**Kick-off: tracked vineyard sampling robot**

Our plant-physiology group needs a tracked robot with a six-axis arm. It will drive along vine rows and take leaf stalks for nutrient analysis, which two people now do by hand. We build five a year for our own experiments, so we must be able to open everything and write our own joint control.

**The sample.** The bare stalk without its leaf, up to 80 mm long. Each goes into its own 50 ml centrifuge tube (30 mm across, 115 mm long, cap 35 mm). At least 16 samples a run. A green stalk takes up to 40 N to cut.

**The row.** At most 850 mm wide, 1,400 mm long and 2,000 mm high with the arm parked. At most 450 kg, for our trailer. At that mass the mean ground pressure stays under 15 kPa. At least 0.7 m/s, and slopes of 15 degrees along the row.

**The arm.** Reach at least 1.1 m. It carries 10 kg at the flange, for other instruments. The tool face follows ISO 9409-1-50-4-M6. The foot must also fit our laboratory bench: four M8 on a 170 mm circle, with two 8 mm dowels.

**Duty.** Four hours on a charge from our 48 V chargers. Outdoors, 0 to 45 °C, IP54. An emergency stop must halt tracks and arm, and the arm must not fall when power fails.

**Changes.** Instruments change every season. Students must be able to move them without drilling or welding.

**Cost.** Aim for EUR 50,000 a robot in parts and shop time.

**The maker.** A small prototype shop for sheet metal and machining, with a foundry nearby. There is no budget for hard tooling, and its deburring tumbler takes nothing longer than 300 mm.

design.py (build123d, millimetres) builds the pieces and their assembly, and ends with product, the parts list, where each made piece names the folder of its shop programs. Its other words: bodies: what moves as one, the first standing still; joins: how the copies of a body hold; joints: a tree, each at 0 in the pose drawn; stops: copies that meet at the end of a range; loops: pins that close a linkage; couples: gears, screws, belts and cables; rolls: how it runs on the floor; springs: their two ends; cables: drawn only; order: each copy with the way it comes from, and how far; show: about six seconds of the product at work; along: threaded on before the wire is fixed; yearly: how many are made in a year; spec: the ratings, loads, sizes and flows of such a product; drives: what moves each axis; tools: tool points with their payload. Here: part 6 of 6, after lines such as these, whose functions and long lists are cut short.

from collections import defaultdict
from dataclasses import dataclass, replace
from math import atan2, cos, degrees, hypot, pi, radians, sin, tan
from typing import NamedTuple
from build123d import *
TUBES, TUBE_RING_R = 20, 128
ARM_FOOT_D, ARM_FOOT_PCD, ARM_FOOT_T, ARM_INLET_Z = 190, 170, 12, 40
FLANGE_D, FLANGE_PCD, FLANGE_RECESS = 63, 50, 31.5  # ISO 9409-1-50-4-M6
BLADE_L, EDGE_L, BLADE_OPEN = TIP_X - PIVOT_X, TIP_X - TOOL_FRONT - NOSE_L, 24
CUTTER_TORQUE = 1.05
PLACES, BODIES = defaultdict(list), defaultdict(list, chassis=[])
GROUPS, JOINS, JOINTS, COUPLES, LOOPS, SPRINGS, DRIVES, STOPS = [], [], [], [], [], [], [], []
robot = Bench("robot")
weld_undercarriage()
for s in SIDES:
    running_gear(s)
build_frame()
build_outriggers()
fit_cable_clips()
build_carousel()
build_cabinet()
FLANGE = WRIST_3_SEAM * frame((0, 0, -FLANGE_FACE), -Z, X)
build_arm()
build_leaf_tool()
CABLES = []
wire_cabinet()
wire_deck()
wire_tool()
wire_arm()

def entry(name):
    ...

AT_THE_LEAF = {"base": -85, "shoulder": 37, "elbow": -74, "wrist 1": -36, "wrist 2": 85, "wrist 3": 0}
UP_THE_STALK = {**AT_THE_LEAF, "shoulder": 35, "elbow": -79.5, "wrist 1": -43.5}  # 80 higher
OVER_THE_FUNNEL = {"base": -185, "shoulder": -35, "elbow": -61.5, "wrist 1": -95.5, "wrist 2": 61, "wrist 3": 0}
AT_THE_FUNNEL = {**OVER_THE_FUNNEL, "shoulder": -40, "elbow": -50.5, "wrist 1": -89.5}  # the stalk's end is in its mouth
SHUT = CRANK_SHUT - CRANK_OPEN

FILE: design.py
product = {
    "name": "Tracked vineyard sampling robot",
    "yearly": 5,
    "pieces": {name: entry(name) for name in PLACES},
    "bodies": BODIES,
    "joins": JOINS,
    "joints": JOINTS,
    "couples": COUPLES,
    "loops": LOOPS,
    "springs": SPRINGS,
    "stops": STOPS,
    "drives": DRIVES,
    "tools": [{"on": "Tool flange-1", "at": FLANGE.position, "payload_kg": 10}],
    "cables": CABLES,
    "rolls": {"along": [0, -1, 0], "wheels": [["left track", "Sprocket-1"], ["right track", "Sprocket-2"]]},
    "order": GROUPS + robot.steps,
    "show": [
        {"move": {"roll": 350}, "seconds": 0.7},  # with the arm parked
        {"move": {"base": -20, "shoulder": 10, "elbow": -35, "wrist 1": -25, "wrist 2": 30, "wrist 3": 25}, "seconds": 0.8},
        {"move": AT_THE_LEAF, "seconds": 1.2},
        {"move": {"finger": 50}, "seconds": 0.2},
        {"move": {**AT_THE_LEAF, "cutter": SHUT}, "seconds": 0.2},  # cuts the leaf off its stalk
        {"move": {**AT_THE_LEAF, "cutter": 0}, "seconds": 0.2},  # and lets it fall
        {"move": UP_THE_STALK, "seconds": 0.4},
        {"move": {**UP_THE_STALK, "cutter": SHUT}, "seconds": 0.2},  # frees the bare stalk, and holds it
        {"move": {**OVER_THE_FUNNEL, "base": -110}, "seconds": 1.3},
        {"move": OVER_THE_FUNNEL, "seconds": 1},
        {"move": AT_THE_FUNNEL, "seconds": 0.6},
        {"move": {**AT_THE_FUNNEL, "cutter": 0}, "seconds": 0.2},
        {"move": {**OVER_THE_FUNNEL, "carousel": 360 / TUBES}, "seconds": 0.6},
    ],
    "spec": {
        "grams": 350000,
        "volts": 48, "watts": 2900, "ip": 54, "run_hours": 4, "use": "vehicle, outdoor", "celsius": [0, 45],
        "work": [{"drive": "cutter", "by": "motor", "out": "blade", "travel": BLADE_OPEN, "newtons": 1400, "rated": 1000 * CUTTER_TORQUE}],
        "mates": [["Tool flange-1", f"PCD {FLANGE_PCD}"], ["Arm foot-1", f"PCD {ARM_FOOT_PCD}"]],
    },
}
